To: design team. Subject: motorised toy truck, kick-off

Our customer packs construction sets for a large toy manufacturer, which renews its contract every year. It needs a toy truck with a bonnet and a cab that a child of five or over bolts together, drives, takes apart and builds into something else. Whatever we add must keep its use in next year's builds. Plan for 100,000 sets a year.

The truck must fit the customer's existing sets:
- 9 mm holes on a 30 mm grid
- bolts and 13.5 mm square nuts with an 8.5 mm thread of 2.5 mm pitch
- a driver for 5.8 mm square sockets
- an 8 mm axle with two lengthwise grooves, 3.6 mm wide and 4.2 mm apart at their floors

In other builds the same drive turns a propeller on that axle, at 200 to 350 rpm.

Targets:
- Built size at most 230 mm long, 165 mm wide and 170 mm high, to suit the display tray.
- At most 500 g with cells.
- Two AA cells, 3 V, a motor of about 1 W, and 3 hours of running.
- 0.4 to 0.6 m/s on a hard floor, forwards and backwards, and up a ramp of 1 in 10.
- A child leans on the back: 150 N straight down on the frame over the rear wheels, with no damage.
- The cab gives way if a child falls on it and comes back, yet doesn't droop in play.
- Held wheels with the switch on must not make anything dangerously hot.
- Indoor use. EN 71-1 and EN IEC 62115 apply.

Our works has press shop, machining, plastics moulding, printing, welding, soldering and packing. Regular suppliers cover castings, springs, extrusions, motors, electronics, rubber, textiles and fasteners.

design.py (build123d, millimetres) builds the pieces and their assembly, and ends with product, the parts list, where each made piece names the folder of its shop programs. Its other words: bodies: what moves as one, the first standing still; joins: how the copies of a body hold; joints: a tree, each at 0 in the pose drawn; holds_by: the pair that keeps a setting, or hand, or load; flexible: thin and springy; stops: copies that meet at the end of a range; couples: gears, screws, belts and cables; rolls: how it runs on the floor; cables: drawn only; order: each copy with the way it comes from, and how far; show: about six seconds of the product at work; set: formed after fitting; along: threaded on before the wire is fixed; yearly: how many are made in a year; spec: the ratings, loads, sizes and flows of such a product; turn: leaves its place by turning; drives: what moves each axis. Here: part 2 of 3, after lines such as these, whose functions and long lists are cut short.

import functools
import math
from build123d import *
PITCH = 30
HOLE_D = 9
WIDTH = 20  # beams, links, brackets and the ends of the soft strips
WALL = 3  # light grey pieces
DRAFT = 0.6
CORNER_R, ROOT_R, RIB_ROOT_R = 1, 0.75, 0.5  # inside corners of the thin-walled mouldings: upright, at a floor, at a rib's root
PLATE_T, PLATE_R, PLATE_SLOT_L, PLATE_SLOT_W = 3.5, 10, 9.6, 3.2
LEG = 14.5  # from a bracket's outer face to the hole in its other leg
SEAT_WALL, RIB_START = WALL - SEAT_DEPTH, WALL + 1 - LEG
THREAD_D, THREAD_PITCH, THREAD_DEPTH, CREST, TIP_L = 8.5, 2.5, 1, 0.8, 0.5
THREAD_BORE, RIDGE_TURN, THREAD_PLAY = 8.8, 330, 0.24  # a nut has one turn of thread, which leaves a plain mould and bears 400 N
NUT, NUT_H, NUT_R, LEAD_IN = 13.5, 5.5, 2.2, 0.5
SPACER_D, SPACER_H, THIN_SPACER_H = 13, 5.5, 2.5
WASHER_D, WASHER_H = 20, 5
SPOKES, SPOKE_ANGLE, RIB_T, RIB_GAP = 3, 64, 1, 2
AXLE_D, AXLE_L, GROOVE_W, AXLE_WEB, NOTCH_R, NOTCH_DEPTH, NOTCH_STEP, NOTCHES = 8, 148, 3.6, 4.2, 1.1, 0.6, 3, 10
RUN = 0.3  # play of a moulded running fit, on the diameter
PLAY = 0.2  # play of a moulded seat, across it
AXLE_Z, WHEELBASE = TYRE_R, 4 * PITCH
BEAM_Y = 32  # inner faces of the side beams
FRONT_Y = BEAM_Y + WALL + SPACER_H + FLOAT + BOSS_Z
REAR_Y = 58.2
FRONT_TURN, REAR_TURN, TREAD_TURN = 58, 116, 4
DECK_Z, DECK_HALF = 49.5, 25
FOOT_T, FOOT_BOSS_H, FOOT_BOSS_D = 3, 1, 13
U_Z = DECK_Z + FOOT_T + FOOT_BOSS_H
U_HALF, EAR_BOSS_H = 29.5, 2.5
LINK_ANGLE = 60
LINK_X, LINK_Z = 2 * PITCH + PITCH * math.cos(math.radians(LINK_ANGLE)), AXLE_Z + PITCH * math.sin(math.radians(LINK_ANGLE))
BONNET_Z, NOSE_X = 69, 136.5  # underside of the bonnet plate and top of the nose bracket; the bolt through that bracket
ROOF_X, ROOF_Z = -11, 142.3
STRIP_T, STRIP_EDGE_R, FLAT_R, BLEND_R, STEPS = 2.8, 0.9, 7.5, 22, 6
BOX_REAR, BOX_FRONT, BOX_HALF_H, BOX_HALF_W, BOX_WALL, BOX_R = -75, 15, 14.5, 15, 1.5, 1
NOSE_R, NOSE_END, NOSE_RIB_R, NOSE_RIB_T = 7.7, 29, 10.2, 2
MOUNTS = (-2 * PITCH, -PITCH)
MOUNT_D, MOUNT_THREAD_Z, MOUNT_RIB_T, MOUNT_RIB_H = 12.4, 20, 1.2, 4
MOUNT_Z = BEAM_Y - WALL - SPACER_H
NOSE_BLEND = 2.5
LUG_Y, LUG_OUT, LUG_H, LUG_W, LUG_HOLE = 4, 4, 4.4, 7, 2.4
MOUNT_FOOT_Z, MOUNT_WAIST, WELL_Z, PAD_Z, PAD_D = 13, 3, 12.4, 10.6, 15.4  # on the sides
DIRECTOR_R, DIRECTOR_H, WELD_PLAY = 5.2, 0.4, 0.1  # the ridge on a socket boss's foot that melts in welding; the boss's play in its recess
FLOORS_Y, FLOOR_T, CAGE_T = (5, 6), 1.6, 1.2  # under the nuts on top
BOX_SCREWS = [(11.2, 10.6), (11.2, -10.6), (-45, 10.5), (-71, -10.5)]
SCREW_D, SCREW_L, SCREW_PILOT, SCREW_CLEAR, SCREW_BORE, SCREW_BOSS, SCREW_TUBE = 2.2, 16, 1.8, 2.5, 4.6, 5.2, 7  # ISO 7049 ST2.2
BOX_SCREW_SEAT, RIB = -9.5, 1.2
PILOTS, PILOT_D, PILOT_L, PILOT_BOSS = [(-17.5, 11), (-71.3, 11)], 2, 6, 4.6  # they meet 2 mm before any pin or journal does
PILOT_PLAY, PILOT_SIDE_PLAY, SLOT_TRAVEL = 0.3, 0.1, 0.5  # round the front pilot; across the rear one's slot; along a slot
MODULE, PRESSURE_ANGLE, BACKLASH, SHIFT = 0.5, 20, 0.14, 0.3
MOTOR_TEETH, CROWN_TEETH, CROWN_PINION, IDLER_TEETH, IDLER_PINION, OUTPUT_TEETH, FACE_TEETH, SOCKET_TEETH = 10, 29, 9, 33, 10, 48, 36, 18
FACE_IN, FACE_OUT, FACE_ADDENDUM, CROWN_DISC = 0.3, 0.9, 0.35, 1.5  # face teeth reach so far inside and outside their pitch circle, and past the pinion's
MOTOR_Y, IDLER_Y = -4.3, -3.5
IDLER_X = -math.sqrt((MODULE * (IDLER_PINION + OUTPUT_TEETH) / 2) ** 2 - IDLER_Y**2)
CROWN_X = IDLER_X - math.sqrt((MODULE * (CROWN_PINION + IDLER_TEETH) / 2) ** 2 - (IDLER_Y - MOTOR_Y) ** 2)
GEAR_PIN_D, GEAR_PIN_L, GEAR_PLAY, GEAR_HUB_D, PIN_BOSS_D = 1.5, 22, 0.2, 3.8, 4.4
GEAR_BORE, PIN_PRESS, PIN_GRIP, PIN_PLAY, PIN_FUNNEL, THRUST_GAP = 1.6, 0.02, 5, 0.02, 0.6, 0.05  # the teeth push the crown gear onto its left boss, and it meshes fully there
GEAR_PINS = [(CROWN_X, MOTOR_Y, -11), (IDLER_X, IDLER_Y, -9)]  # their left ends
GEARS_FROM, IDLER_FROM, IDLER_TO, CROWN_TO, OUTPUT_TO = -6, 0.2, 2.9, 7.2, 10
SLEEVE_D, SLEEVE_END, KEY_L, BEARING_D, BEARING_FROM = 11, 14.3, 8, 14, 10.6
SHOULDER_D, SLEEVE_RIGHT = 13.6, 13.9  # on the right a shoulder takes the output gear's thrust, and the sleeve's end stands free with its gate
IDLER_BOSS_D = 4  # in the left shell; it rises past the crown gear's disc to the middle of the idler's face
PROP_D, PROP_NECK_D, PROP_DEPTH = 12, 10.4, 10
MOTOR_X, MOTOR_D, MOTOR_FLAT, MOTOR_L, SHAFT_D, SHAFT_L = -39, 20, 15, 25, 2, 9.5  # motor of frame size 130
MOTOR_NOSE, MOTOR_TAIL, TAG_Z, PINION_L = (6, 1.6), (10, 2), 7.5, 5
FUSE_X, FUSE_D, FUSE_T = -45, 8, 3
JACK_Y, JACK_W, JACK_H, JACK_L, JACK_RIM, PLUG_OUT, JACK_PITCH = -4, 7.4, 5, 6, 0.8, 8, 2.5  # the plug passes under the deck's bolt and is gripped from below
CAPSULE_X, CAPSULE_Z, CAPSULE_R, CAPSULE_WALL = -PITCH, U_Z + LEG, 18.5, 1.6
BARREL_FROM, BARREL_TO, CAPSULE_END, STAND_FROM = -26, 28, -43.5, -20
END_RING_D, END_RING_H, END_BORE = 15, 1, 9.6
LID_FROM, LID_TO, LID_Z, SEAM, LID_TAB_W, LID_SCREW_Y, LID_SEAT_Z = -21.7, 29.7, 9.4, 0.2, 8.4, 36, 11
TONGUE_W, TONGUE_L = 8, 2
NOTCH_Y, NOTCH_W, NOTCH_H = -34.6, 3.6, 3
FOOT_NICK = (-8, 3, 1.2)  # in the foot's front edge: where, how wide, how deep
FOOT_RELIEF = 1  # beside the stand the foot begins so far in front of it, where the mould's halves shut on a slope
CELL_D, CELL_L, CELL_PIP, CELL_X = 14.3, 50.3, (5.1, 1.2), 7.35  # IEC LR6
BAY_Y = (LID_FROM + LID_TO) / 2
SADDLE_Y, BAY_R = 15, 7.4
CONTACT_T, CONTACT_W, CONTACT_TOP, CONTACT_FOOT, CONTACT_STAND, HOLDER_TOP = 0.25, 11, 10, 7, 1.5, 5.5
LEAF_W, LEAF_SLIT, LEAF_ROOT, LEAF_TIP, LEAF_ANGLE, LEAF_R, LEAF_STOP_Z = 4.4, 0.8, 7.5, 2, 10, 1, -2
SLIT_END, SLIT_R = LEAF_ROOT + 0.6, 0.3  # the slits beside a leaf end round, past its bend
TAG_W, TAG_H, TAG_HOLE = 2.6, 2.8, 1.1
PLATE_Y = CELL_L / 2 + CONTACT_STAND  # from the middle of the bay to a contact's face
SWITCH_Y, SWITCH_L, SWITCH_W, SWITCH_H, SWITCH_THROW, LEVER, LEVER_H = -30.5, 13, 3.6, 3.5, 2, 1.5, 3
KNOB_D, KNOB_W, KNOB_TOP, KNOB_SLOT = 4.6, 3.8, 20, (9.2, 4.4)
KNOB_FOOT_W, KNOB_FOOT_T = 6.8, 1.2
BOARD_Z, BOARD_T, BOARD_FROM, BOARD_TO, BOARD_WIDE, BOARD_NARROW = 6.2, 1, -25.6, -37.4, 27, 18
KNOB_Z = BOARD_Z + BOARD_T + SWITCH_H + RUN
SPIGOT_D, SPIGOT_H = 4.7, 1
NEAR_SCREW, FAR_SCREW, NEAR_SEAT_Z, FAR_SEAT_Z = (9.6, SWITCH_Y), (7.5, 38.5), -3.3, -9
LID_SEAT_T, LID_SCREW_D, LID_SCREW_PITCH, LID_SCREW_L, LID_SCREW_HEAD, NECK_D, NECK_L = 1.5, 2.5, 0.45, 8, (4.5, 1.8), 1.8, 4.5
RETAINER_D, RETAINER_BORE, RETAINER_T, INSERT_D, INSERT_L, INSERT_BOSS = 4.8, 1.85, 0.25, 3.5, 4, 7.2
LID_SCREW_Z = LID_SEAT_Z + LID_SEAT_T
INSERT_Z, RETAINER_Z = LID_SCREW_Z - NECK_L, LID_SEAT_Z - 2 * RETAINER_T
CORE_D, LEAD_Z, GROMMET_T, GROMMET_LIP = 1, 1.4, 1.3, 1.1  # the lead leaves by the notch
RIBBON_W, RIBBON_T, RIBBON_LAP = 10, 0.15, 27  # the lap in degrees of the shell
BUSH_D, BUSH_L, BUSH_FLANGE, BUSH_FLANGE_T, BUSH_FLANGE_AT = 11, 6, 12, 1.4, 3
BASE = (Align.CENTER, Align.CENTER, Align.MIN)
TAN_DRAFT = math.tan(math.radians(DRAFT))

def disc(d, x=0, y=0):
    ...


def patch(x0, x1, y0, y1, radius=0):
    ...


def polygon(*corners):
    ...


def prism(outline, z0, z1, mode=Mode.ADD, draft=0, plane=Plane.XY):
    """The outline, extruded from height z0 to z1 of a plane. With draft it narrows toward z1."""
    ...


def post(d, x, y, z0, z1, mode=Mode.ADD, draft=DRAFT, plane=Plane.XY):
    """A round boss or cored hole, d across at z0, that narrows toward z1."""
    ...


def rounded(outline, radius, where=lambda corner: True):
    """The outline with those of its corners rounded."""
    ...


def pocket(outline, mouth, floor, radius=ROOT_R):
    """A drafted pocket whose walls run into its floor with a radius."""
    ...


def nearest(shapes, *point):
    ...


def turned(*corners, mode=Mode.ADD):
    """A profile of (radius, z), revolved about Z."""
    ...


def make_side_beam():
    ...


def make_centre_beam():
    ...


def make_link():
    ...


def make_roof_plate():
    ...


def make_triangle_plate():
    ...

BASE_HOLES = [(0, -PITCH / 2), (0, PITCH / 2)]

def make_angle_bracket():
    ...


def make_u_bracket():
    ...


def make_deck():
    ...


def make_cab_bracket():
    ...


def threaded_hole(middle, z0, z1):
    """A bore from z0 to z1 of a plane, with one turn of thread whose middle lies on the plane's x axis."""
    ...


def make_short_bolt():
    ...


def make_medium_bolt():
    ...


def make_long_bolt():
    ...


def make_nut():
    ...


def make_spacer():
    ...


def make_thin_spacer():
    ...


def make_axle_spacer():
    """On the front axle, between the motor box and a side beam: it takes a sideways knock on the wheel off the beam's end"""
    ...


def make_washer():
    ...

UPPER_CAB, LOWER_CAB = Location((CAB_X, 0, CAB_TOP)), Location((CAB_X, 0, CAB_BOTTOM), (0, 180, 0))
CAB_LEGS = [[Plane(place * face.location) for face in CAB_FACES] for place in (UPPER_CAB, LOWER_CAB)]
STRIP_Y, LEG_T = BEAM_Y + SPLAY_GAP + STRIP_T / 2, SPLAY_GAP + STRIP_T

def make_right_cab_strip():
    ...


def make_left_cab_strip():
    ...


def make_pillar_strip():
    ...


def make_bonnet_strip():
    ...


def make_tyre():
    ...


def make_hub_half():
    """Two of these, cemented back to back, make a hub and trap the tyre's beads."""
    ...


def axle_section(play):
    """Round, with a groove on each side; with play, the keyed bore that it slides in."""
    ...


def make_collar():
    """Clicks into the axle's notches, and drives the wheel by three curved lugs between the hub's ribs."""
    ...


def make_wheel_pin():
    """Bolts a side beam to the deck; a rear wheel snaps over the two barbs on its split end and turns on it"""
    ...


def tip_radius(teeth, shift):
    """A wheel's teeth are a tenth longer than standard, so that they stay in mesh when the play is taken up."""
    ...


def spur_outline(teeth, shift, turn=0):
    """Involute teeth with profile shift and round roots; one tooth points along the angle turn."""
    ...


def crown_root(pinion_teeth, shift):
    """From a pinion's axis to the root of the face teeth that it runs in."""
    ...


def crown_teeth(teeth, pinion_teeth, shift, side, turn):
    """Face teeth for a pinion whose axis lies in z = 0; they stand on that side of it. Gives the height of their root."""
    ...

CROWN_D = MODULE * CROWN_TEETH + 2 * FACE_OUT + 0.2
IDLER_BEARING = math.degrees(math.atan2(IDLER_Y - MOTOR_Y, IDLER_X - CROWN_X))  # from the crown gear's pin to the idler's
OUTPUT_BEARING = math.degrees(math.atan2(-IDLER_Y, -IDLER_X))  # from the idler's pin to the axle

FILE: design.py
def gear_bore(start, end):
    post(GEAR_BORE, 0, 0, start, end, Mode.SUBTRACT, draft=0)
    post(GEAR_BORE + 0.5, 0, 0, start, start + 0.4, Mode.SUBTRACT, 45)


def pinion_on_shoulder(teeth, turn, foot, wheel_from, end):
    """Its teeth start just short of the wheel that they drive, and a plain shoulder ties their ends together."""
    start = wheel_from - 3 * GEAR_PLAY
    post(2 * tip_radius(teeth, SHIFT) + 0.2, 0, 0, foot, start)
    prism(spur_outline(teeth, SHIFT, turn), start, end)


def make_crown_gear():
    with BuildPart() as part:
        root_z = crown_teeth(CROWN_TEETH, MOTOR_TEETH, SHIFT, -1, 180 + 180 / CROWN_TEETH)
        post(CROWN_D, 0, 0, root_z, root_z - CROWN_DISC, draft=0)
        post(GEAR_HUB_D, 0, 0, root_z - CROWN_DISC, GEARS_FROM, draft=0)
        pinion_on_shoulder(CROWN_PINION, IDLER_BEARING, root_z, IDLER_FROM, IDLER_TO + 2 * GEAR_PLAY)
        post(GEAR_HUB_D - 0.5, 0, 0, IDLER_TO + 2 * GEAR_PLAY, CROWN_TO)  # the long hub keeps it from tilting
        gear_bore(GEARS_FROM, CROWN_TO)
    return part.part


def make_idler_gear():
    with BuildPart() as part:
        prism(spur_outline(IDLER_TEETH, -SHIFT, IDLER_BEARING + 180 + 180 / IDLER_TEETH), IDLER_FROM, IDLER_TO)
        pinion_on_shoulder(IDLER_PINION, OUTPUT_BEARING, IDLER_TO, crown_root(SOCKET_TEETH, 0), OUTPUT_TO + GEAR_PLAY)
        gear_bore(IDLER_FROM, OUTPUT_TO + GEAR_PLAY)
    return part.part


def make_output_gear():
    """The axle is pushed through its keyed sleeve, whose ends run in the shells; its face teeth turn the propeller socket."""
    with BuildPart() as part:
        root_z = crown_teeth(FACE_TEETH, SOCKET_TEETH, 0, 1, 180 / FACE_TEETH)
        prism(spur_outline(OUTPUT_TEETH, -SHIFT, OUTPUT_BEARING + 180 + 180 / OUTPUT_TEETH), root_z, OUTPUT_TO)
        prism(disc(MODULE * OUTPUT_TEETH - 4.8) - disc(SHOULDER_D), OUTPUT_TO, root_z + 1.8, Mode.SUBTRACT, 3)
        post(SHOULDER_D, 0, 0, OUTPUT_TO, BEARING_FROM - GEAR_PLAY, draft=3)
        for way, end, mouth in ((-1, -SLEEVE_END, 0.7), (1, SLEEVE_RIGHT, 0.5)):
            post(SLEEVE_D, 0, 0, root_z, end)
            chamfer(part.edges().filter_by(GeomType.CIRCLE).sort_by(Axis.Z)[-1 if way > 0 else 0], 0.3)
            loft([Pos(0, 0, root_z) * axle_section(0.12), Pos(0, 0, root_z + way * KEY_L / 2) * axle_section(0.17)], ruled=True, mode=Mode.SUBTRACT)
            post(AXLE_D + mouth, 0, 0, end, root_z + way * KEY_L / 2, Mode.SUBTRACT)
    return part.part


def make_propeller_socket():
    """Along the nose, with z from the axle. Other builds plug an axle into it."""
    first = MODULE * FACE_TEETH / 2 - FACE_IN - 0.6
    neck, shoulder, end = MODULE * (OUTPUT_TEETH / 2 + 1.5), BOX_FRONT + GEAR_PLAY, NOSE_END - BOX_WALL - GEAR_PLAY
    with BuildPart() as part:
        prism(spur_outline(SOCKET_TEETH, 0), first, neck)
        post(PROP_NECK_D, 0, 0, shoulder, neck)
        post(PROP_D, 0, 0, shoulder, end)
        loft([Pos(0, 0, end) * axle_section(0.22), Pos(0, 0, end - PROP_DEPTH) * axle_section(0.1)], ruled=True, mode=Mode.SUBTRACT)
        post(AXLE_WEB, 0, 0, end - PROP_DEPTH, first + 1.5, Mode.SUBTRACT)
    return part.part


ALONG_BOX = Plane((0, 0, 0), x_dir=(0, 0, -1), z_dir=(1, 0, 0))
ON_BOX = Plane((0, 0, 0), x_dir=(1, 0, 0), z_dir=(0, 1, 0))


def motor_section(play):
    return disc(MOTOR_D + 2 * play) & patch(-MOTOR_D, MOTOR_D, -MOTOR_FLAT / 2 - play, MOTOR_FLAT / 2 + play)


def make_socket_boss():
    """A threaded boss on the side of the motor box. It is welded into a blind recess, so that the shell's wall stays shut behind it."""
    length = MOUNT_Z - MOUNT_FOOT_Z
    with BuildPart() as part:
        post(MOUNT_D - WELD_PLAY, 0, 0, 0, MOUNT_WAIST, draft=0)
        post(MOUNT_D - WELD_PLAY, 0, 0, MOUNT_WAIST, length)
        chamfer([part.edges().sort_by(Axis.Z)[k] for k in (0, -1)], 0.3)
        threaded_hole(Plane.XY.offset(MOUNT_THREAD_Z - MOUNT_FOOT_Z), MOUNT_FOOT_Z - MOUNT_THREAD_Z, MOUNT_Z - MOUNT_THREAD_Z)
        post(THREAD_BORE + 2 * LEAD_IN, 0, 0, length, length - LEAD_IN - 0.1, Mode.SUBTRACT, 45)
    return part.part


def socket_boss_blank():
    """As moulded, it stands on a 90 degree energy director. The horn bears on the shell's pad behind it, and the boss sinks until its foot is down"""
    with BuildPart() as part:
        with Locations((0, 0, DIRECTOR_H)):
            add(make_socket_boss())
        turned((DIRECTOR_R, 0), (DIRECTOR_R + DIRECTOR_H, DIRECTOR_H), (DIRECTOR_R - DIRECTOR_H, DIRECTOR_H))
    return part.part


def funnel(d, x, y, mouth, way, size):
    """The lead-in of a bore that runs that way from its mouth."""
    post(d + 2 * size, x, y, mouth, mouth + way * (size + 0.2), Mode.SUBTRACT, 45)


def slot_bore(width, x, y, mouth, floor, lead_in, turn, draft=DRAFT):
    """A bore that is drawn out into a slot along the angle turn, with its lead-in. It locates across that line only."""
    for across, end, taper in ((width, floor, draft), (width + 2 * lead_in, mouth + math.copysign(lead_in + 0.2, floor - mouth), 45)):
        with BuildSketch(mode=Mode.PRIVATE) as slot:
            with Locations((x, y)):
                SlotCenterToCenter(SLOT_TRAVEL, across, rotation=turn)
        prism(slot.sketch, mouth, end, Mode.SUBTRACT, taper)


def box_shell(side):
    """One half of the motor box, on that side of z = 0."""
    outer, inner, floor = BOX_HALF_H, BOX_HALF_H - BOX_WALL, BOX_HALF_W - BOX_WALL
    root, lean = floor + 0.5, floor * TAN_DRAFT
    with BuildPart() as part:
        prism(patch(BOX_REAR, BOX_FRONT, -outer, outer, BOX_R), 0, side * BOX_HALF_W, draft=DRAFT)
        chamfer(part.edges().group_by(Axis.Z)[-1 if side > 0 else 0], 0.5)
        post(2 * NOSE_R, 0, 0, BOX_FRONT - 1, NOSE_END, draft=0, plane=ALONG_BOX)
        post(2 * (NOSE_R + NOSE_BLEND - 0.8), 0, 0, BOX_FRONT - 0.3, BOX_FRONT + NOSE_BLEND, draft=35, plane=ALONG_BOX)
        prism(patch(BOX_REAR - LUG_OUT, BOX_REAR + 1, LUG_Y - LUG_H / 2, LUG_Y + LUG_H / 2, 0.6), 0, side * LUG_W / 2, draft=DRAFT)
        post(LUG_HOLE, BOX_REAR - LUG_OUT / 2, LUG_Y, side * LUG_W / 2, side * RIB, Mode.SUBTRACT)
        prism(patch(BOX_FRONT - 1, NOSE_END, -NOSE_RIB_R, NOSE_RIB_R), 0, side * NOSE_RIB_T / 2)
        for y in (-1, 1):
            prism(patch(BOX_FRONT - 1, NOSE_END - 0.1, y * 1.2, y * (1.2 + NOSE_RIB_T)), side * (NOSE_R - 1.2), side * NOSE_RIB_R, draft=DRAFT)
        for x in MOUNTS:
            post(MOUNT_D, x, 0, outer - 0.5, DECK_Z - AXLE_Z, draft=0, plane=ON_BOX)
        split(bisect_by=Plane.XY, keep=Keep.TOP if side > 0 else Keep.BOTTOM)
        prism(patch(NOSE_END, NOSE_END + 2, -outer, outer), 0, side * outer, Mode.SUBTRACT, -DRAFT)

        # the room: it leaves three ribs across the motor and, under the top, a cage for each nut with a shut well below it for the bolt's tip
        cheek, ledge, well = NUT / 2 + 0.25, inner - NUT_H - 0.4, HOLE_D / 2 + 0.25
        room = patch(BOX_REAR + BOX_WALL, BOX_FRONT - BOX_WALL, -inner, inner)
        for x, way, thick, top in ((MOTOR_X, 1, RIB + 0.6, 6), (MOTOR_X - 9, 1, RIB + 0.3, 5), (MOTOR_X - MOTOR_L - PLAY, -1, RIB + 0.6, 6)):
            room -= patch(x + way * lean, x + way * (thick - lean), -outer, MOTOR_Y + top - lean)
        for x, floor_y in zip(MOUNTS, FLOORS_Y):
            skin = [(well + CAGE_T - 0.3, floor_y - FLOOR_T + lean), (cheek + CAGE_T, ledge - 0.5), (cheek + CAGE_T, outer)]
            room -= polygon(*[(x + way * u, v) for way in (1, -1) for u, v in skin[::way]])
        pocket(rounded(room, CORNER_R, lambda corner: abs(corner.Y) > inner - 0.01), 0, side * floor)
        for d, x0, x1 in ((PROP_NECK_D + RUN, BOX_FRONT - 2, BOX_FRONT), (PROP_D + RUN, BOX_FRONT, NOSE_END - BOX_WALL), (HOLE_D, NOSE_END - BOX_WALL, NOSE_END)):
            post(d, 0, 0, x0, x1, Mode.SUBTRACT, 0, ALONG_BOX)

        # the motor's cradle
        post(MOTOR_NOSE[0] + 0.1, 0, MOTOR_Y, MOTOR_X - 1, MOTOR_X + 2, Mode.SUBTRACT, 0, ALONG_BOX)
        post(MOTOR_TAIL[0] + 0.1, 0, MOTOR_Y, MOTOR_X - MOTOR_L + 1, MOTOR_X - MOTOR_L - 2.4, Mode.SUBTRACT, 0, ALONG_BOX)
        prism(patch(MOTOR_X - MOTOR_L - 2.4, MOTOR_X - MOTOR_L + 1, MOTOR_Y - 2, MOTOR_Y + 2), 0, side * (TAG_Z + 1.5), Mode.SUBTRACT, DRAFT)
        prism(Pos(0, MOTOR_Y) * motor_section(0.1), MOTOR_X, MOTOR_X - MOTOR_L, Mode.SUBTRACT, plane=ALONG_BOX)

        for x, floor_y in zip(MOUNTS, FLOORS_Y):
            corners = [(well, floor_y - lean), (well, ledge), (cheek, ledge), (cheek, inner)]
            cage = polygon(*[(x + way * u, v) for way in (1, -1) for u, v in corners[::way]])
            pocket(rounded(cage, RIB_ROOT_R + 0.2, lambda corner: abs(corner.Y - ledge) > 0.01 or abs(corner.X - x) > cheek - 0.01), 0, side * floor, RIB_ROOT_R)
            prism(patch(x - 0.7, x + 0.7, floor_y - 0.5, inner + 0.5), side * root, side * (NUT / 2 + 0.1), draft=DRAFT)
            post(HOLE_D, x, 0, inner - 0.5, outer + 2, Mode.SUBTRACT, 0, ON_BOX)
            post(PAD_D, x, 0, side * root, side * PAD_Z)

        # The gears' pins are pressed into the left shell, and funnels lead them into the right one. The idler's pin locates the shells and the rear pilot clocks them.
        # That pilot and the crown gear's pin stand in slots that point at the idler's pin, so that the shells may shrink differently
        for (x, y, foot), ends in zip(GEAR_PINS, ((GEARS_FROM - THRUST_GAP, CROWN_TO + 2 * GEAR_PLAY), (IDLER_FROM - GEAR_PLAY, OUTPUT_TO + 2 * GEAR_PLAY))):
            end, boss_d = ends[side > 0], IDLER_BOSS_D if x == IDLER_X and side < 0 else PIN_BOSS_D
            post(boss_d, x, y, side * root, end)
            if x == IDLER_X:
                fillet(nearest(part.edges(), x, y + boss_d / 2, side * floor), ROOT_R)
            if side < 0:
                post(GEAR_PIN_D - PIN_PRESS, x, y, end, foot, Mode.SUBTRACT, 0)
                if end > foot + PIN_GRIP:
                    post(GEAR_BORE, x, y, end, foot + PIN_GRIP, Mode.SUBTRACT)
                funnel(GEAR_PIN_D, x, y, end, side, 0.3)
            elif x == CROWN_X:
                slot_bore(GEAR_PIN_D + PIN_PLAY, x, y, end, foot + GEAR_PIN_L + PLAY, 0.4, IDLER_BEARING, draft=0)
            else:
                post(GEAR_PIN_D + PIN_PLAY, x, y, end, foot + GEAR_PIN_L + PLAY, Mode.SUBTRACT, 0)
                funnel(GEAR_PIN_D, x, y, end, side, PIN_FUNNEL)
        for x, y in PILOTS:
            post(PILOT_BOSS, x, y, side * root, 0)
            if x < MOTOR_X:  # the rear boss is joined fully into its corner
                prism(patch(BOX_REAR + 1, x, y, inner + 0.5), side * root, 0, draft=DRAFT)
            if side > 0:
                post(PILOT_D, x, y, 0, LEAD_IN - PILOT_L)
                post(PILOT_D + 2 * (LEAD_IN - PILOT_L) * TAN_DRAFT, x, y, LEAD_IN - PILOT_L, -PILOT_L, draft=40)
            elif x < MOTOR_X:
                slot_bore(PILOT_D + PILOT_SIDE_PLAY, x, y, 0, -PILOT_L - 1, 0.3, math.degrees(math.atan2(IDLER_Y - y, IDLER_X - x)))
            else:
                post(PILOT_D + PILOT_PLAY, x, y, 0, -PILOT_L - 1, Mode.SUBTRACT)
                funnel(PILOT_D + PILOT_PLAY, x, y, 0, -1, 0.3)
        # the output gear's bearing follows the taper of its sleeve, and ends in a lip; the left lip and the right boss's face take its thrust
        post(BEARING_D, 0, 0, side * root, side * (BOX_HALF_W + 1), draft=0)
        post(BEARING_D, 0, 0, side * root, side * BEARING_FROM)
        fillet(nearest(part.edges(), 0, BEARING_D / 2, side * floor), ROOT_R)
        journal = SLEEVE_D - 2 * TAN_DRAFT * abs(side * BEARING_FROM - crown_root(SOCKET_TEETH, 0))
        post(journal + PLAY, 0, 0, side * BEARING_FROM, side * (SLEEVE_END + GEAR_PLAY), Mode.SUBTRACT)
        funnel(journal + PLAY, 0, 0, side * BEARING_FROM, side, 0.4)
        post(HOLE_D, 0, 0, side * SLEEVE_END, side * (BOX_HALF_W + 1), Mode.SUBTRACT, 0)

        for x, y in BOX_SCREWS:
            wall_y = math.copysign(inner + 0.5, y)
            post(SCREW_BOSS + (0.2 if side > 0 else 0.8), x, y, side * root, 0)
            prism(patch(x - 1.8, min(x + 3, BOX_FRONT - 1) if x > 0 else x + 1.8, y, wall_y) if x > BOX_REAR + 5 else patch(BOX_REAR + 1, x + 1.8, y, wall_y), side * root, 0, draft=DRAFT)
            if side < 0:
                post(SCREW_TUBE, x, y, -root, BOX_SCREW_SEAT + 1.5, draft=2)
                post(SCREW_BORE + 0.05, x, y, -BOX_HALF_W, BOX_SCREW_SEAT, Mode.SUBTRACT)
                post(SCREW_CLEAR + 0.2, x, y, 0, BOX_SCREW_SEAT, Mode.SUBTRACT)
            else:
                post(SCREW_PILOT, x, y, 0, floor - 4.5, Mode.SUBTRACT)
                post(SCREW_CLEAR + 0.3, x, y, BOX_HALF_W, floor - 3, Mode.SUBTRACT)
        # on the side, a rib between the two bosses, and the blind recess of each
        prism(patch(MOUNTS[0] + MOUNT_D / 2 + PLAY, MOUNTS[1] - MOUNT_D / 2 - PLAY, -MOUNT_RIB_T / 2, MOUNT_RIB_T / 2), side * root, side * (BOX_HALF_W + MOUNT_RIB_H), draft=DRAFT)
        for x in MOUNTS:
            post(MOUNT_D, x, 0, side * BOX_HALF_W, side * MOUNT_FOOT_Z, Mode.SUBTRACT, 0)
            post(HOLE_D, x, 0, side * MOUNT_FOOT_Z, side * WELL_Z, Mode.SUBTRACT, 0)
        prism(patch(BOX_REAR - 1, BOX_REAR + BOX_WALL + 0.5, JACK_Y - JACK_H / 2 - 0.1, JACK_Y + JACK_H / 2 + 0.1), 0, side * (JACK_W / 2 + 0.1), Mode.SUBTRACT, DRAFT)
    return part.part


def make_right_box_shell():
    return box_shell(1)


def make_left_box_shell():
    return box_shell(-1)


# ================================================================ battery capsule
def capsule_body(inset):
    """Barrel and domes, inset from the skin; the near dome ends flat."""
    r, end = CAPSULE_R - inset, CAPSULE_END + END_RING_H + inset
    with BuildPart() as part:
        with BuildSketch(Plane.YZ):
            with Locations(((BARREL_FROM + BARREL_TO) / 2, 0)):
                SlotCenterToCenter(BARREL_TO - BARREL_FROM, 2 * r)
            add(patch(end, BARREL_TO + 2 * r, 0, -2 * r), mode=Mode.INTERSECT)
        revolve(axis=Axis.Y)
    return part.part


ALONG_CAPSULE = Plane((0, 0, 0), x_dir=(1, 0, 0), z_dir=(0, 1, 0))
FOOT_Z = DECK_Z - CAPSULE_Z
BUSH_Y = CAPSULE_END + END_RING_H + 0.6
WALL_Y = PLATE_Y + CONTACT_T + 1.1  # from the middle of the bay to a bulkhead


def within_capsule(*features):
    """Adds what of these ribs and bosses lies inside the shell."""
    room = capsule_body(CAPSULE_WALL / 2)
    for feature in features:
        add(feature & room)


def capsule_half(side):
    """What both shells have: skin, seams of the domes, end ring, and the seat of the threaded bush."""
    add(capsule_body(0))
    post(END_RING_D, 0, 0, CAPSULE_END, CAPSULE_END + END_RING_H + 1, draft=0, plane=ALONG_CAPSULE)
    post(END_RING_D - 2.4, 0, 0, CAPSULE_END, CAPSULE_END + 0.5, Mode.SUBTRACT, 45, ALONG_CAPSULE)
    for y in (LID_FROM - 2, LID_TO + 1.6):
        add(prism(patch(-30, 30, y - 0.3, y + 0.3), -30, 30, Mode.PRIVATE) - capsule_body(0.2), mode=Mode.SUBTRACT)
    split(bisect_by=Plane.XY, keep=Keep.TOP if side > 0 else Keep.BOTTOM)
    add(capsule_body(CAPSULE_WALL), mode=Mode.SUBTRACT)
    flange = BUSH_Y + BUSH_FLANGE_AT
    within_capsule(prism(patch(-12, 12, CAPSULE_END, flange), side * 12, 0, Mode.PRIVATE, DRAFT))
    post(END_BORE, 0, 0, CAPSULE_END, BUSH_Y, Mode.SUBTRACT, 0, ALONG_CAPSULE)
    post(BUSH_D + PLAY, 0, 0, BUSH_Y - 0.05, flange, Mode.SUBTRACT, 0, ALONG_CAPSULE)


def lid_outline(gap):
    with BuildSketch(mode=Mode.PRIVATE) as outline:
        add(patch(-CAPSULE_R, CAPSULE_R, LID_FROM - gap, LID_TO + gap))
        with Locations((0, LID_SCREW_Y - LID_TAB_W / 2)):
            SlotCenterToCenter(LID_TAB_W, LID_TAB_W + 2 * gap, rotation=90)
    return outline.sketch


def contact_holder(end):
    """At each end of the bay a bulkhead, a ledge for the contacts to stand on, ribs behind them, lips in front and a stop behind each leaf"""
    edge, gap, top = CELL_X + CONTACT_W / 2, CELL_X - CONTACT_W / 2, HOLDER_TOP
    face, back = PLATE_Y, WALL_Y + 0.8

    def block(x0, x1, near, far):
        return patch(x0, x1, BAY_Y + end * near, BAY_Y + end * far)

    walls = [(block(-CAPSULE_R, CAPSULE_R, WALL_Y, WALL_Y + 1.5), -CAPSULE_R, 0), (block(-edge - 1, edge + 1, WALL_Y + 0.15, WALL_Y + 1.35), -1, top),
             (block(-CAPSULE_R, CAPSULE_R, face - 1.6, back), -CAPSULE_R, -CONTACT_FOOT)]
    for way in (-1, 1):
        lip = block(way * (edge - 0.8), way * (edge + 1), face - 1.25, face) + block(way * edge, way * (edge + 1.4), face - 1.25, back)
        ribs = [block(x - 0.7, x + 0.7, face + CONTACT_T, back) for x in (way * CELL_X - 3.7, way * CELL_X + 3.7)]
        walls += [(outline, -CONTACT_FOOT - 1, top) for outline in (lip, *ribs)]
        walls.append((block(way * (edge + 1), way * CAPSULE_R, face - 1.3, back), -CONTACT_FOOT - 1, 0))
        walls.append((block(way * CELL_X - LEAF_W / 2 - LEAF_SLIT, way * CELL_X + LEAF_W / 2 + LEAF_SLIT, face - 0.3, back), -CONTACT_FOOT - 1, LEAF_STOP_Z))
    if end < 0:
        walls.append((block(-gap, gap, face - 0.5, back) + block(-gap - 0.8, gap + 0.8, face - 1.25, face), -CONTACT_FOOT - 1, top))
    else:
        walls.append((block(-2, 2, back, LID_SCREW_Y - BAY_Y), -CAPSULE_R, top - 0.5))
    return [prism(outline, z0, z1, Mode.PRIVATE, DRAFT) for outline, z0, z1 in walls]

def make_capsule_base():
    front = CAPSULE_R + 0.2
    with BuildPart() as part:
        capsule_half(-1)
        # the stand: a hollow block under the barrel's front half, and a foot with two bolt holes
        lean = -FOOT_Z * TAN_DRAFT
        stand = [patch(0, front, STAND_FROM, DECK_HALF), Pos(lean, 0, FOOT_Z) * patch(0, front, STAND_FROM + lean, DECK_HALF - lean)]
        add(loft(stand, ruled=True, mode=Mode.PRIVATE) - capsule_body(CAPSULE_WALL / 2))
        pocket(patch(3, front - 2, STAND_FROM + 2, DECK_HALF - 2, CORNER_R), 0, FOOT_Z + CAPSULE_WALL + 0.6)
        with BuildSketch(mode=Mode.PRIVATE) as foot:
            add(patch(front - 0.1, -CAPSULE_X + WIDTH / 2 + 1, -DECK_HALF, DECK_HALF))
            fillet(foot.vertices().group_by(Axis.X)[-1], 6)
        prism(foot.sketch, FOOT_Z, FOOT_Z + FOOT_T)
        fillet(nearest(part.edges(), front + lean, 0, FOOT_Z + FOOT_T), CORNER_R)
        prism(patch(front - 1, front + FOOT_RELIEF, -DECK_HALF, STAND_FROM), FOOT_Z, FOOT_Z + FOOT_T, Mode.SUBTRACT)
        (nick_y, nick_w, nick_depth), toe = FOOT_NICK, -CAPSULE_X + WIDTH / 2 + 1
        prism(patch(toe - nick_depth, toe + 1, nick_y - nick_w / 2, nick_y + nick_w / 2), FOOT_Z + FOOT_T, FOOT_Z + FOOT_T - nick_depth, Mode.SUBTRACT)
        for _, y in BASE_HOLES:
            post(FOOT_BOSS_D, -CAPSULE_X, y, FOOT_Z + FOOT_T, FOOT_Z + FOOT_T + FOOT_BOSS_H)
            post(HOLE_D, -CAPSULE_X, y, FOOT_Z + FOOT_T + FOOT_BOSS_H, FOOT_Z, Mode.SUBTRACT, -DRAFT)

        # saddles for the cells
        for y in (BAY_Y - SADDLE_Y, BAY_Y + SADDLE_Y):
            saddle = prism(patch(-CAPSULE_R + 1, front - 1, y - 0.75, y + 0.75), FOOT_Z + 1, -3, Mode.PRIVATE, DRAFT)
            add([saddle & capsule_body(CAPSULE_WALL / 2), saddle & prism(patch(1, front, STAND_FROM, DECK_HALF), FOOT_Z, 0, Mode.PRIVATE)])
            flanks = [nearest(part.faces(), 0, y + way, FOOT_Z / 2) for way in (-1, 1)]
            fillet([edge for face in flanks for group in face.edges().group_by(Axis.Z)[:-1] for edge in group], RIB_ROOT_R)
        for way in (-1, 1):
            post(2 * BAY_R, way * CELL_X, 0, BAY_Y - 20, BAY_Y + 20, Mode.SUBTRACT, 0, ALONG_CAPSULE)
        for end in (-1, 1):
            within_capsule(*contact_holder(end))
            roots = [(x, BAY_Y + end * y, CAPSULE_WALL - CAPSULE_R) for x in (-3, 3) for y in (PLATE_Y - 1.6, WALL_Y + 1.5)]
            fillet(list({nearest(part.edges(), *root) for root in roots}), RIB_ROOT_R)

        # the lid's boss: a pocket for the screw's washer, room for its thread to back out, and the insert's hole
        within_capsule(post(INSERT_BOSS + 0.6, 0, LID_SCREW_Y, -CAPSULE_R, LID_SEAT_Z, Mode.PRIVATE))
        post(RETAINER_D + 0.3, 0, LID_SCREW_Y, LID_SEAT_Z, RETAINER_Z, Mode.SUBTRACT, 0)
        post(INSERT_D + 0.4, 0, LID_SCREW_Y, RETAINER_Z, INSERT_Z, Mode.SUBTRACT)
        post(INSERT_D, 0, LID_SCREW_Y, INSERT_Z, INSERT_Z - INSERT_L - 1, Mode.SUBTRACT, 0)
        post(INSERT_D + 1, 0, LID_SCREW_Y, -CAPSULE_R, INSERT_Z - INSERT_L - 2.5, Mode.SUBTRACT)
        # a rib behind its flange holds the bush in, and two under it keep it from turning
        behind = BUSH_Y + BUSH_FLANGE_AT + BUSH_FLANGE_T + PLAY
        within_capsule(prism(patch(-12, 12, behind, behind + 1.3), -CAPSULE_R, 0, Mode.PRIVATE, DRAFT),
                       *[prism(patch(x - 0.7, x + 0.7, CAPSULE_END + 3, behind + 0.5), -CAPSULE_R, -BUSH_FLANGE / 2 - 0.05, Mode.PRIVATE, DRAFT) for x in (-2.8, 2.8)])
        post(BUSH_D + PLAY, 0, 0, behind - 0.5, behind + 2, Mode.SUBTRACT, 0, ALONG_CAPSULE)
        # two ribs carry the lead's grommet, and their horns stand behind it; one runs into a screw boss
        for y in (behind + 0.65, 2 * NOTCH_Y - behind - 0.65):
            rib = prism(patch(NEAR_SCREW[0] if y < NOTCH_Y else NEAR_SCREW[0] + 1, CAPSULE_R, y - 0.75, y + 0.75), -CAPSULE_R, NOTCH_H, Mode.PRIVATE, DRAFT)
            within_capsule(rib & prism(patch(0, CAPSULE_R, CAPSULE_END, 0), -CAPSULE_R, 0, Mode.PRIVATE))
            add(rib & capsule_body(CAPSULE_WALL + GROMMET_T + 0.1))
        # screw bosses; the near pair carries the board
        for (x, y), seat, top in ((NEAR_SCREW, NEAR_SEAT_Z, BOARD_Z), (FAR_SCREW, FAR_SEAT_Z, 0)):
            for way in (-1, 1):
                within_capsule(post(SCREW_TUBE + 0.3, way * x, y, -CAPSULE_R, min(seat + 1.5, top), Mode.PRIVATE), post(SCREW_BOSS, way * x, y, seat, top, Mode.PRIVATE))
                post(SCREW_BORE + 0.3, way * x, y, -CAPSULE_R, seat, Mode.SUBTRACT)
                if top == 0:
                    post(SPIGOT_D, way * x, y, 0, SPIGOT_H, draft=3)
                post(SCREW_CLEAR + 0.2, way * x, y, top + SPIGOT_H, seat, Mode.SUBTRACT)
    return part.part


def notch_outline(play):
    return patch(NOTCH_Y - NOTCH_W / 2 + play, NOTCH_Y + NOTCH_W / 2 - play, play - NOTCH_H, NOTCH_H - play, NOTCH_W / 2 - 0.3)


def make_capsule_top():
    with BuildPart() as part:
        capsule_half(1)
        for (x, y), foot in ((NEAR_SCREW, BOARD_Z + BOARD_T), (FAR_SCREW, 0)):
            for way in (-1, 1):
                within_capsule(post(SCREW_BOSS + (1.4 if foot == 0 else -0.4), way * x, y, CAPSULE_R, foot, Mode.PRIVATE))
                post(SCREW_PILOT, way * x, y, foot, foot + 6.1 if foot else 9, Mode.SUBTRACT)
                if foot == 0:
                    post(SPIGOT_D + PLAY, way * x, y, 0, SPIGOT_H + PLAY, Mode.SUBTRACT, 3)
        for end in (-1, 1):  # these keep the contacts down
            for way in (-1, 1):
                y = BAY_Y + end * (PLATE_Y + CONTACT_T / 2)
                within_capsule(prism(patch(way * 10, way * 16, y - 0.65, y + 0.65), CAPSULE_R, CONTACT_TOP + 0.1, Mode.PRIVATE, DRAFT))
        for way in (-1, 1):  # two rails keep the knob's foot in
            y = SWITCH_Y + way * (KNOB_SLOT[1] / 2 + 0.75)
            within_capsule(prism(patch(-KNOB_SLOT[0] / 2, KNOB_SLOT[0] / 2, y - 0.65, y + 0.65), CAPSULE_R, KNOB_Z + KNOB_FOOT_T + RUN, Mode.PRIVATE, DRAFT))
        prism(lid_outline(SEAM), LID_Z, CAPSULE_R + 1, Mode.SUBTRACT, -DRAFT)
        clear = CELL_X + BAY_R
        prism(patch(-clear, clear, LID_FROM - SEAM, LID_TO + SEAM), 0, LID_Z, Mode.SUBTRACT)
        prism(patch(-KNOB_SLOT[0] / 2, KNOB_SLOT[0] / 2, SWITCH_Y - KNOB_SLOT[1] / 2, SWITCH_Y + KNOB_SLOT[1] / 2, 0.5), LID_Z, CAPSULE_R + 1, Mode.SUBTRACT)
        prism(notch_outline(0), CAPSULE_R - 6, CAPSULE_R, Mode.SUBTRACT, plane=Plane.YZ)
    return part.part


def make_capsule_lid():
    with BuildPart() as part:
        add(capsule_body(0))
        add(capsule_body(CAPSULE_WALL), mode=Mode.SUBTRACT)
        within_capsule(post(INSERT_BOSS + 0.6, 0, LID_SCREW_Y, CAPSULE_R, LID_SEAT_Z, Mode.PRIVATE))
        prism(lid_outline(0), LID_Z + 0.05, CAPSULE_R + 1, Mode.INTERSECT)
        post(LID_SCREW_HEAD[0] + 0.5, 0, LID_SCREW_Y, CAPSULE_R + 1, LID_SCREW_Z, Mode.SUBTRACT)
        post(LID_SCREW_D + 0.3, 0, LID_SCREW_Y, LID_SCREW_Z, LID_SEAT_Z, Mode.SUBTRACT, 0)
        for y in (BAY_Y - SADDLE_Y, BAY_Y + SADDLE_Y):  # two ribs keep the cells in their saddles
            within_capsule(prism(patch(-CELL_X - 3, CELL_X + 3, y - 0.65, y + 0.65), CAPSULE_R, BAY_R, Mode.PRIVATE, DRAFT))
        # a tongue hooks under the top shell at the barrel's near end
        edge, under = LID_FROM, CAPSULE_R - CAPSULE_WALL - 0.8
        tongue = [(edge - TONGUE_L, under - 1.2), (edge + 2, under - 1.2), (edge + 2, under + 1.2), (edge, under + 1.2), (edge, under), (edge - TONGUE_L, under)]
        prism(polygon(*tongue), -TONGUE_W / 2, TONGUE_W / 2, plane=Plane.YZ)
    return part.part


def make_end_bush():
    """A socket for the kit's bolts in the capsule's end."""
    with BuildPart() as part:
        post(BUSH_D, 0, 0, 0, BUSH_L, draft=0)
        prism(patch(-BUSH_FLANGE / 2, BUSH_FLANGE / 2, -BUSH_FLANGE / 2, BUSH_FLANGE / 2, 2.5), BUSH_FLANGE_AT, BUSH_FLANGE_AT + BUSH_FLANGE_T)
        threaded_hole(Plane.XY.offset(BUSH_L / 2), -BUSH_L / 2, BUSH_L / 2)
    return part.part


def make_switch_knob():
    height = KNOB_TOP - KNOB_Z
    with BuildPart() as part:
        with BuildSketch(Plane.XZ):
            with Locations((0, height - KNOB_D / 2)):
                Circle(KNOB_D / 2)
            Polygon((-KNOB_D / 2 - 0.1, 0), (KNOB_D / 2 + 0.1, 0), (KNOB_D / 2, height - KNOB_D / 2), (-KNOB_D / 2, height - KNOB_D / 2), align=None)
        extrude(amount=KNOB_W / 2, both=True)
        prism(patch(-KNOB_D, KNOB_D, -KNOB_W / 2, KNOB_W / 2), 0, height + 1, Mode.INTERSECT, DRAFT)
        prism(patch(-KNOB_D / 2 - 0.2, KNOB_D / 2 + 0.2, -KNOB_FOOT_W / 2, KNOB_FOOT_W / 2), 0, KNOB_FOOT_T)  # it can't be pulled out of the slot
        grip = LEVER / 2 - 0.02
        prism(patch(-grip, grip, -grip, grip), 0, LEVER_H, Mode.SUBTRACT)
    return part.part


# The leaf leans out from its root to the cell, and its tip turns back. Flat: x along the bay's width, y up, z toward the cell.
LEAF_REACH = CONTACT_STAND + CONTACT_T
# The bar at its root and the rails beside it spring with it, and take two thirds of its travel.
LEAF_FREE = 9.5  # degrees by which it is bent further than the cell lets it stand: 1.4 mm, so that it still presses on the shortest LR6


def leaf_course():
    """Length of the leaf's straight part, such that its crown just reaches the cell."""
    a = math.radians(LEAF_ANGLE)
    return (LEAF_REACH - CONTACT_T - (2 * LEAF_R + CONTACT_T) * (1 - math.cos(a)) - CONTACT_T * (1 - math.cos(a))) / math.sin(a)


def contact(centres, tag):
    """A comb of nickel-plated spring steel, with a sprung leaf for each cell"""
    a, straight = math.radians(LEAF_ANGLE), leaf_course()
    left, right = min(centres) - CONTACT_W / 2, max(centres) + CONTACT_W / 2
    with BuildPart() as part:
        with BuildSketch() as comb:
            add(patch(left, right, -CONTACT_FOOT, CONTACT_TOP))
            for x in centres:
                add(patch(x - LEAF_W / 2 - LEAF_SLIT, x + LEAF_W / 2 + LEAF_SLIT, -CONTACT_FOOT, SLIT_END), mode=Mode.SUBTRACT)
                add(patch(x - LEAF_W / 2, x + LEAF_W / 2, LEAF_ROOT, CONTACT_TOP))
            fillet(comb.vertices().filter_by(lambda corner: abs(corner.Y - SLIT_END) < 0.01), SLIT_R)
            if tag:
                add(patch(-TAG_W / 2, TAG_W / 2, CONTACT_TOP, CONTACT_TOP + TAG_H))
                add(disc(TAG_HOLE, 0, CONTACT_TOP + TAG_H / 2), mode=Mode.SUBTRACT)
        extrude(amount=CONTACT_T)
        for x in centres:
            with BuildLine(Plane.YZ.offset(x)):
                root = JernArc((LEAF_ROOT, CONTACT_T / 2), (-1, 0), LEAF_R + CONTACT_T / 2, -LEAF_ANGLE)
            lean = Edge.make_line(root @ 1, root @ 1 + root % 1 * straight)
            back = Vector(0, -math.cos(a), -math.sin(a))
            crown = Edge.make_tangent_arc(lean @ 1, lean % 1, lean @ 1 + Vector(0, -2 * (LEAF_R + CONTACT_T / 2) * math.sin(a), 0))
            path = Wire([root.edge(), lean, crown, Edge.make_line(crown @ 1, crown @ 1 + back * LEAF_TIP)])
            sweep(Plane((x, LEAF_ROOT, CONTACT_T / 2), x_dir=(1, 0, 0), z_dir=(0, -1, 0)) * patch(-LEAF_W / 2, LEAF_W / 2, -CONTACT_T / 2, CONTACT_T / 2), path)
    return part.part


def make_cell_contact():
    return contact([0], tag=True)


def make_bridge_contact():
    return contact([-CELL_X, CELL_X], tag=False)


BOARD_OUTLINE = [(-BOARD_WIDE / 2, BOARD_FROM), (-BOARD_WIDE / 2, BOARD_FROM - 7), (-BOARD_NARROW / 2, BOARD_TO), (BOARD_NARROW / 2, BOARD_TO), (BOARD_WIDE / 2, BOARD_FROM - 7), (BOARD_WIDE / 2, BOARD_FROM)]
# The plus pad comes before the fuse. It lies behind a screw boss, out of reach of a rod that is poked through the end bush
PADS = {"plus": (-11.5, -27.1), "minus": (5.5, -27.1), "motor a": (4.3, -35), "motor b": (6.8, -35)}  # the lead's pads lie beside the end bush's bore, on the grommet's side


def make_switch_board():
    """Carries the reversing switch, a resettable fuse and the motor's capacitor"""
    with BuildPart() as part:
        prism(polygon(*BOARD_OUTLINE), 0, BOARD_T)
        for way in (-1, 1):
            post(SCREW_CLEAR, way * NEAR_SCREW[0], NEAR_SCREW[1], 0, BOARD_T, Mode.SUBTRACT, 0)
    return part.part


# ================================================================ bought parts
def make_motor_can():
    with BuildPart() as part:
        prism(motor_section(0), 0, -MOTOR_L)
        post(MOTOR_NOSE[0], 0, 0, 0, MOTOR_NOSE[1], draft=0)
        post(MOTOR_TAIL[0], 0, 0, -MOTOR_L, -MOTOR_L - MOTOR_TAIL[1], draft=0)
        for way in (-1, 1):
            prism(patch(way * TAG_Z - 0.2, way * TAG_Z + 0.2, -1, 1), -MOTOR_L, -MOTOR_L - 3)
        turned((0, MOTOR_NOSE[1]), (1.05, MOTOR_NOSE[1]), (1.05, -2), (6.6, -2), (6.6, -19), (1.05, -19), (1.05, -MOTOR_L - 1), (0, -MOTOR_L - 1), mode=Mode.SUBTRACT)
    return part.part


def make_motor_rotor():
    """The end of its shaft has a straight knurl, 2.04 over the crests and 1.96 in the roots, which is drawn plain"""
    with BuildPart() as part:
        turned((0, SHAFT_L), (SHAFT_D / 2 - 0.2, SHAFT_L), (SHAFT_D / 2, SHAFT_L - 0.2), (SHAFT_D / 2, -2.2), (6.3, -2.2), (6.3, -18.8), (SHAFT_D / 2, -18.8), (SHAFT_D / 2, -MOTOR_L - 0.8), (0, -MOTOR_L - 0.8))
    return part.part


def make_gear_pin():
    with BuildPart() as part:
        Cylinder(GEAR_PIN_D / 2, GEAR_PIN_L, align=BASE)
        chamfer(part.edges().filter_by(GeomType.CIRCLE), 0.15)
    return part.part


def make_cell():
    with BuildPart() as part:
        Cylinder(CELL_D / 2, CELL_L - CELL_PIP[1], align=BASE)
        chamfer(part.edges().filter_by(GeomType.CIRCLE), 0.4)
        post(CELL_PIP[0], 0, 0, CELL_L - CELL_PIP[1], CELL_L, draft=0)
    return part.part


def cross_recess(top):
    for x, y in ((1.1, 0.25), (0.25, 1.1)):
        prism(patch(-x, x, -y, y), top, top - 1, Mode.SUBTRACT)


def make_shell_screw():
    with BuildPart() as part:
        turned((0, -SCREW_L), (0.2, -SCREW_L), (SCREW_D / 2, 0.8 * SCREW_D - SCREW_L), (SCREW_D / 2, 0), (2.1, 0), (2.1, 1.05), (1.4, 1.8), (0, 1.8))
        cross_recess(1.8)
    return part.part


def make_lid_screw():
    (head_d, head_h), r, neck_r = LID_SCREW_HEAD, LID_SCREW_D / 2, NECK_D / 2
    with BuildPart() as part:
        turned((0, -LID_SCREW_L), (neck_r, -LID_SCREW_L), (r, r - neck_r - LID_SCREW_L), (r, -NECK_L), (neck_r, -NECK_L), (neck_r, 0),
               (head_d / 2, 0), (head_d / 2, head_h - 0.6), (head_d / 2 - 0.6, head_h), (0, head_h))
        cross_recess(head_h)
    return part.part


def make_lid_retainer():
    """Its four teeth spring over the screw's thread once, and then ride on the neck."""
    with BuildPart() as part:
        with BuildSketch():
            Circle(RETAINER_D / 2)
            Circle(RETAINER_BORE / 2, mode=Mode.SUBTRACT)
            with PolarLocations(0, 2, 0, 180):
                Rectangle(RETAINER_D - 1.2, 0.3, mode=Mode.SUBTRACT)
        extrude(amount=RETAINER_T)
    return part.part


def make_lid_insert():
    with BuildPart() as part:
        post(INSERT_D, 0, 0, 0, -INSERT_L, draft=0)
        post(LID_SCREW_D, 0, 0, 0, -INSERT_L, Mode.SUBTRACT, 0)
    return part.part


def make_cell_ribbon():
    """It hangs from the top shell's front wall, passes under both cells and ends on top of them. A pull on that end lifts them out."""
    wall, wrap = CAPSULE_R - CAPSULE_WALL - RIBBON_T / 2, CELL_D / 2 + RIBBON_T
    with BuildPart() as part:
        with BuildSketch(Plane.XZ):
            with BuildLine() as course:
                lap = CenterArc((0, 0), wall, RIBBON_LAP, -RIBBON_LAP)
                under = TangentArc(lap @ 1, (wall - wrap, -wrap), tangent=(0, -1))
                Line(under @ 1, (-CELL_X, -wrap))
                ThreePointArc((-CELL_X, -wrap), (-CELL_X - wrap, 0), (-CELL_X, wrap))
                Line((-CELL_X, wrap), (CELL_X, wrap))
            trace(course.line, RIBBON_T)
        extrude(amount=RIBBON_W / 2, both=True)
    return part.part


def make_motor_fuse():
    """It lies on the motor's can and warms with it."""
    with BuildPart() as part:
        Cylinder(FUSE_D / 2, FUSE_T, align=BASE)
        fillet(part.edges().filter_by(GeomType.CIRCLE), 0.8)
    return part.part


def make_switch_body():
    with BuildPart() as part:
        prism(patch(-SWITCH_W / 2, SWITCH_W / 2, -SWITCH_L / 2, SWITCH_L / 2), 0, SWITCH_H)
        prism(patch(-1.3, 1.3, -SWITCH_THROW - 2, SWITCH_THROW + 2), 1, SWITCH_H - 0.5, Mode.SUBTRACT)
        prism(patch(-0.8, 0.8, -SWITCH_THROW - 1, SWITCH_THROW + 1), 1, SWITCH_H, Mode.SUBTRACT)
    return part.part


def make_switch_slider():
    with BuildPart() as part:
        prism(patch(-1.25, 1.25, -2, 2), 1.05, SWITCH_H - 0.55)
        prism(patch(-LEVER / 2, LEVER / 2, -LEVER / 2, LEVER / 2), 2, SWITCH_H + LEVER_H)
    return part.part


def make_lead_grommet():
    """Moulded on the lead. It is laid in the capsule's seam, shuts the notch, and its flange takes a pull off the solder joints."""
    flange = patch(NOTCH_Y - NOTCH_W / 2 - GROMMET_LIP, NOTCH_Y + NOTCH_W / 2 + GROMMET_LIP, 0, NOTCH_H + GROMMET_LIP)
    with BuildPart() as part:
        for outline, inset in ((flange, CAPSULE_WALL + 0.05), (notch_outline(0.05) & flange, CAPSULE_WALL - 0.4)):
            add(prism(outline, 0, CAPSULE_R, Mode.PRIVATE, plane=Plane.YZ) & capsule_body(inset))
        add(capsule_body(CAPSULE_WALL + GROMMET_T), mode=Mode.SUBTRACT)
        prism(patch(NOTCH_Y - CORE_D - 0.1, NOTCH_Y + CORE_D + 0.1, LEAD_Z - CORE_D / 2 - 0.05, LEAD_Z + CORE_D / 2 + 0.05, CORE_D / 2), 0, CAPSULE_R, Mode.SUBTRACT, plane=Plane.YZ)
    return part.part


def make_power_socket():
    """Its two rims lie either side of the motor box's rear wall, whose outer face is z = 0."""
    with BuildPart() as part:
        prism(patch(-JACK_W / 2, JACK_W / 2, -JACK_H / 2, JACK_H / 2), 1, 1 - JACK_L)
        for z0, z1 in ((0.05, 1), (-BOX_WALL - 0.1, -BOX_WALL - 1)):
            prism(patch(-JACK_W / 2 - JACK_RIM, JACK_W / 2 + JACK_RIM, -JACK_H / 2 - JACK_RIM, JACK_H / 2 + JACK_RIM), z0, z1)
        prism(plug_section(0), 1, 2 - JACK_L, Mode.SUBTRACT)
    return part.part


def plug_section(play):
    return patch(play - 2.9, 2.9 - play, play - 1.7, 1.1 - play) + patch(play - 1, 1 - play, 0, 1.8 - play)


def make_power_plug():
    with BuildPart() as part:
        prism(plug_section(-0.015), 1, 2 - JACK_L)
        prism(patch(-3.4, 3.4, -2.2, 2.2, 0.5), 1, PLUG_OUT + 1)
        prism(patch(-4.2, 4.2, -2.2, 2.2, 0.5), PLUG_OUT - 0.5, PLUG_OUT + 1)  # a ridge for the fingers
    return part.part


# ================================================================ places
def at(origin, z_dir, x_dir=None):
    """A place whose z points along z_dir."""
    return Plane(origin, x_dir=x_dir or ((0, 0, 1) if abs(Vector(z_dir).X) > 0.9 else (1, 0, 0)), z_dir=z_dir).location


def behind(place, grip):
    """The nut of the bolt at that place."""
    return place * Pos(0, 0, -grip - NUT_H)


def wind(grip):
    """The angle, from its nut, at which a bolt is tight."""
    return 360 * (grip + (NUT_H + THREAD_PITCH - THREAD_PLAY) / 2 + 0.02) / THREAD_PITCH % 360


def tightened(place, grip):
    """The bolt at that place, turned until its thread bears on its nut's."""
    return place * Rot(0, 0, wind(grip))


def free_nut(place, grip):
    """Where no seat holds the nut, it is the nut that turns."""
    return place * Rot(0, 0, -wind(grip)), grip


def outward(x, y, z):
    return [at((x, side * y, z), (0, side, 0)) for side in (-1, 1)]


UP = (0, 0, 1)
BOX = at((WHEELBASE, 0, AXLE_Z), (0, -1, 0))
MOTOR = BOX * Pos(MOTOR_X, MOTOR_Y, 0) * ALONG_BOX.location
FUSE = BOX * Pos(FUSE_X, MOTOR_Y + MOTOR_FLAT / 2, 0) * ON_BOX.location
JACK = BOX * at((BOX_REAR, JACK_Y, 0), (-1, 0, 0), UP)
CAPSULE = Location((CAPSULE_X, 0, CAPSULE_Z))
SWITCH = CAPSULE * Pos(0, SWITCH_Y, BOARD_Z + BOARD_T) * Rot(0, 0, 90)
NOSE_BRACKET, ROOF_BRACKET = Location((NOSE_X, 0, BONNET_Z)), Location((ROOF_X, 0, ROOF_Z), (0, 0, 180))
WHEELS = [at((WHEELBASE, side * FRONT_Y, AXLE_Z), (0, side, 0)) * Rot(0, 0, FRONT_TURN) for side in (-1, 1)] + [place * Rot(0, 0, REAR_TURN) for place in outward(0, REAR_Y, AXLE_Z)]
HUB_FLIP = Rot(0, 0, 180 / SPOKES) * Rot(180, 0, 0) * Rot(0, 0, -180 / SPOKES)

# Each bolt's place under its head, and the thickness between there and its nut.
LINK_BOLTS = [free_nut(place, LEG_T + WALL) for place in outward(LINK_X, BEAM_Y + LEG_T, LINK_Z)]
PILLAR_BOLTS = [(place, LEG_T + EAR_BOSS_H + SEAT_WALL) for place in outward(0, BEAM_Y + LEG_T, U_Z + LEG)]
UPPER_CAB_BOLTS, LOWER_CAB_BOLTS = [[(face.offset(STRIP_T).location, STRIP_T + SEAT_WALL) for face in legs] for legs in CAB_LEGS]
ROOF_BOLT = (at((ROOF_X, 0, ROOF_Z + PLATE_T), UP), PLATE_T + SEAT_WALL)
BACK_BOLT = (at((ROOF_X - LEG - THIN_SPACER_H - STRIP_T, 0, ROOF_Z - LEG), (-1, 0, 0)), STRIP_T + THIN_SPACER_H + SEAT_WALL)
BONNET_BOLT = (at((NOSE_X, 0, BONNET_Z + WASHER_H + STRIP_T), UP), STRIP_T + WASHER_H + SEAT_WALL)
NOSE_BOLT = (at((NOSE_X + LEG + PLATE_T, 0, BONNET_Z - LEG), (1, 0, 0)), PLATE_T + SEAT_WALL)
DECK_BOLT = (at((PITCH, 0, DECK_Z + WALL), UP), 2 * WALL)
FOOT_BOLTS = [(at((x, y, U_Z + SEAT_WALL), UP), U_Z - DECK_Z + 2 * SEAT_WALL) for x, y in BASE_HOLES]
EAVE_BOLTS = [free_nut(at((ROOF_X + PITCH / 2, y, ROOF_Z + PLATE_T), UP), PLATE_T + THIN_SPACER_H + STRIP_T) for _, y in BASE_HOLES]
WHEEL_PINS = [(place, WALL + SEAT_WALL) for place in outward(0, BEAM_Y + WALL, AXLE_Z)]
SHORT_BOLTS = [*LINK_BOLTS, *PILLAR_BOLTS, *LOWER_CAB_BOLTS, ROOF_BOLT, BACK_BOLT, NOSE_BOLT]
MEDIUM_BOLTS = [*FOOT_BOLTS, *EAVE_BOLTS, *UPPER_CAB_BOLTS, DECK_BOLT, BONNET_BOLT]
CAGED_Z, WASHER_TOP, PLATE_TOP = AXLE_Z + BOX_HALF_H - BOX_WALL - 0.1 - NUT_H, DECK_Z + WALL + WASHER_H, BONNET_Z + PLATE_T
POST_BOLT = (at((3 * PITCH, 0, PLATE_TOP), UP), PLATE_TOP - CAGED_Z - NUT_H)
POST_SPACERS = round((BONNET_Z - DECK_Z - WALL) / SPACER_H)  # the shoulder on which the post's bolt stops
BOX_BOLT = (at((2 * PITCH, 0, WASHER_TOP), UP), WASHER_TOP - CAGED_Z - NUT_H)
SIDE_BOLTS = [(place, BEAM_Y + WALL - MOUNT_THREAD_Z - NUT_H / 2) for place in outward(2 * PITCH, BEAM_Y + WALL, AXLE_Z)]

if __name__ == "__main__":
    side_beam, link, triangle, angle, cab_bracket = make_side_beam(), make_link(), make_triangle_plate(), make_angle_bracket(), make_cab_bracket()
    short_bolt, medium_bolt, long_bolt, nut = make_short_bolt(), make_medium_bolt(), make_long_bolt(), make_nut()
    spacer, thin_spacer, axle_spacer, washer = make_spacer(), make_thin_spacer(), make_axle_spacer(), make_washer()
    tyre, hub_half, collar, wheel_pin = make_tyre(), make_hub_half(), make_collar(), make_wheel_pin()
    gear_pin, socket_boss, shell_screw, cell, cell_contact = make_gear_pin(), make_socket_boss(), make_shell_screw(), make_cell(), make_cell_contact()
    assembly = Compound(children=[
        Location((0, 0, DECK_Z)) * make_deck(),  # Deck-1
        *[place * side_beam for place in outward(0, BEAM_Y, AXLE_Z)],  # Side beam
        Location((PITCH, 0, DECK_Z)) * make_centre_beam(),  # Centre beam-1
        *[place * Rot(0, 0, -side * LINK_ANGLE) * link for side, place in zip((-1, 1), outward(2 * PITCH, BEAM_Y - WALL, AXLE_Z))],  # Link
        Location((0, 0, U_Z), (0, 180, 0)) * make_u_bracket(),  # U bracket-1
        *[place * cab_bracket for place in (UPPER_CAB, LOWER_CAB)],  # Cab bracket
        NOSE_BRACKET * angle,  # Nose bracket-1
        ROOF_BRACKET * angle,  # Roof bracket-1
        Location((ROOF_X, 0, ROOF_Z)) * make_roof_plate(),  # Roof plate-1
        Location((3 * PITCH, 0, BONNET_Z)) * triangle,  # Triangle plate-1
        at((NOSE_X + LEG, 0, BONNET_Z - LEG), (1, 0, 0), (0, 0, -1)) * triangle,  # Triangle plate-2
        Location() * make_right_cab_strip(),  # Right cab strip-1
        Location() * make_left_cab_strip(),  # Left cab strip-1
        Location() * make_pillar_strip(),  # Pillar strip-1
        Location() * make_bonnet_strip(),  # Bonnet strip-1
        *[tightened(*fixing) * short_bolt for fixing in SHORT_BOLTS],  # Short bolt
        *[tightened(*fixing) * medium_bolt for fixing in [*MEDIUM_BOLTS, BOX_BOLT]],  # Medium bolt
        *[tightened(*fixing) * long_bolt for fixing in SIDE_BOLTS],  # Long bolt
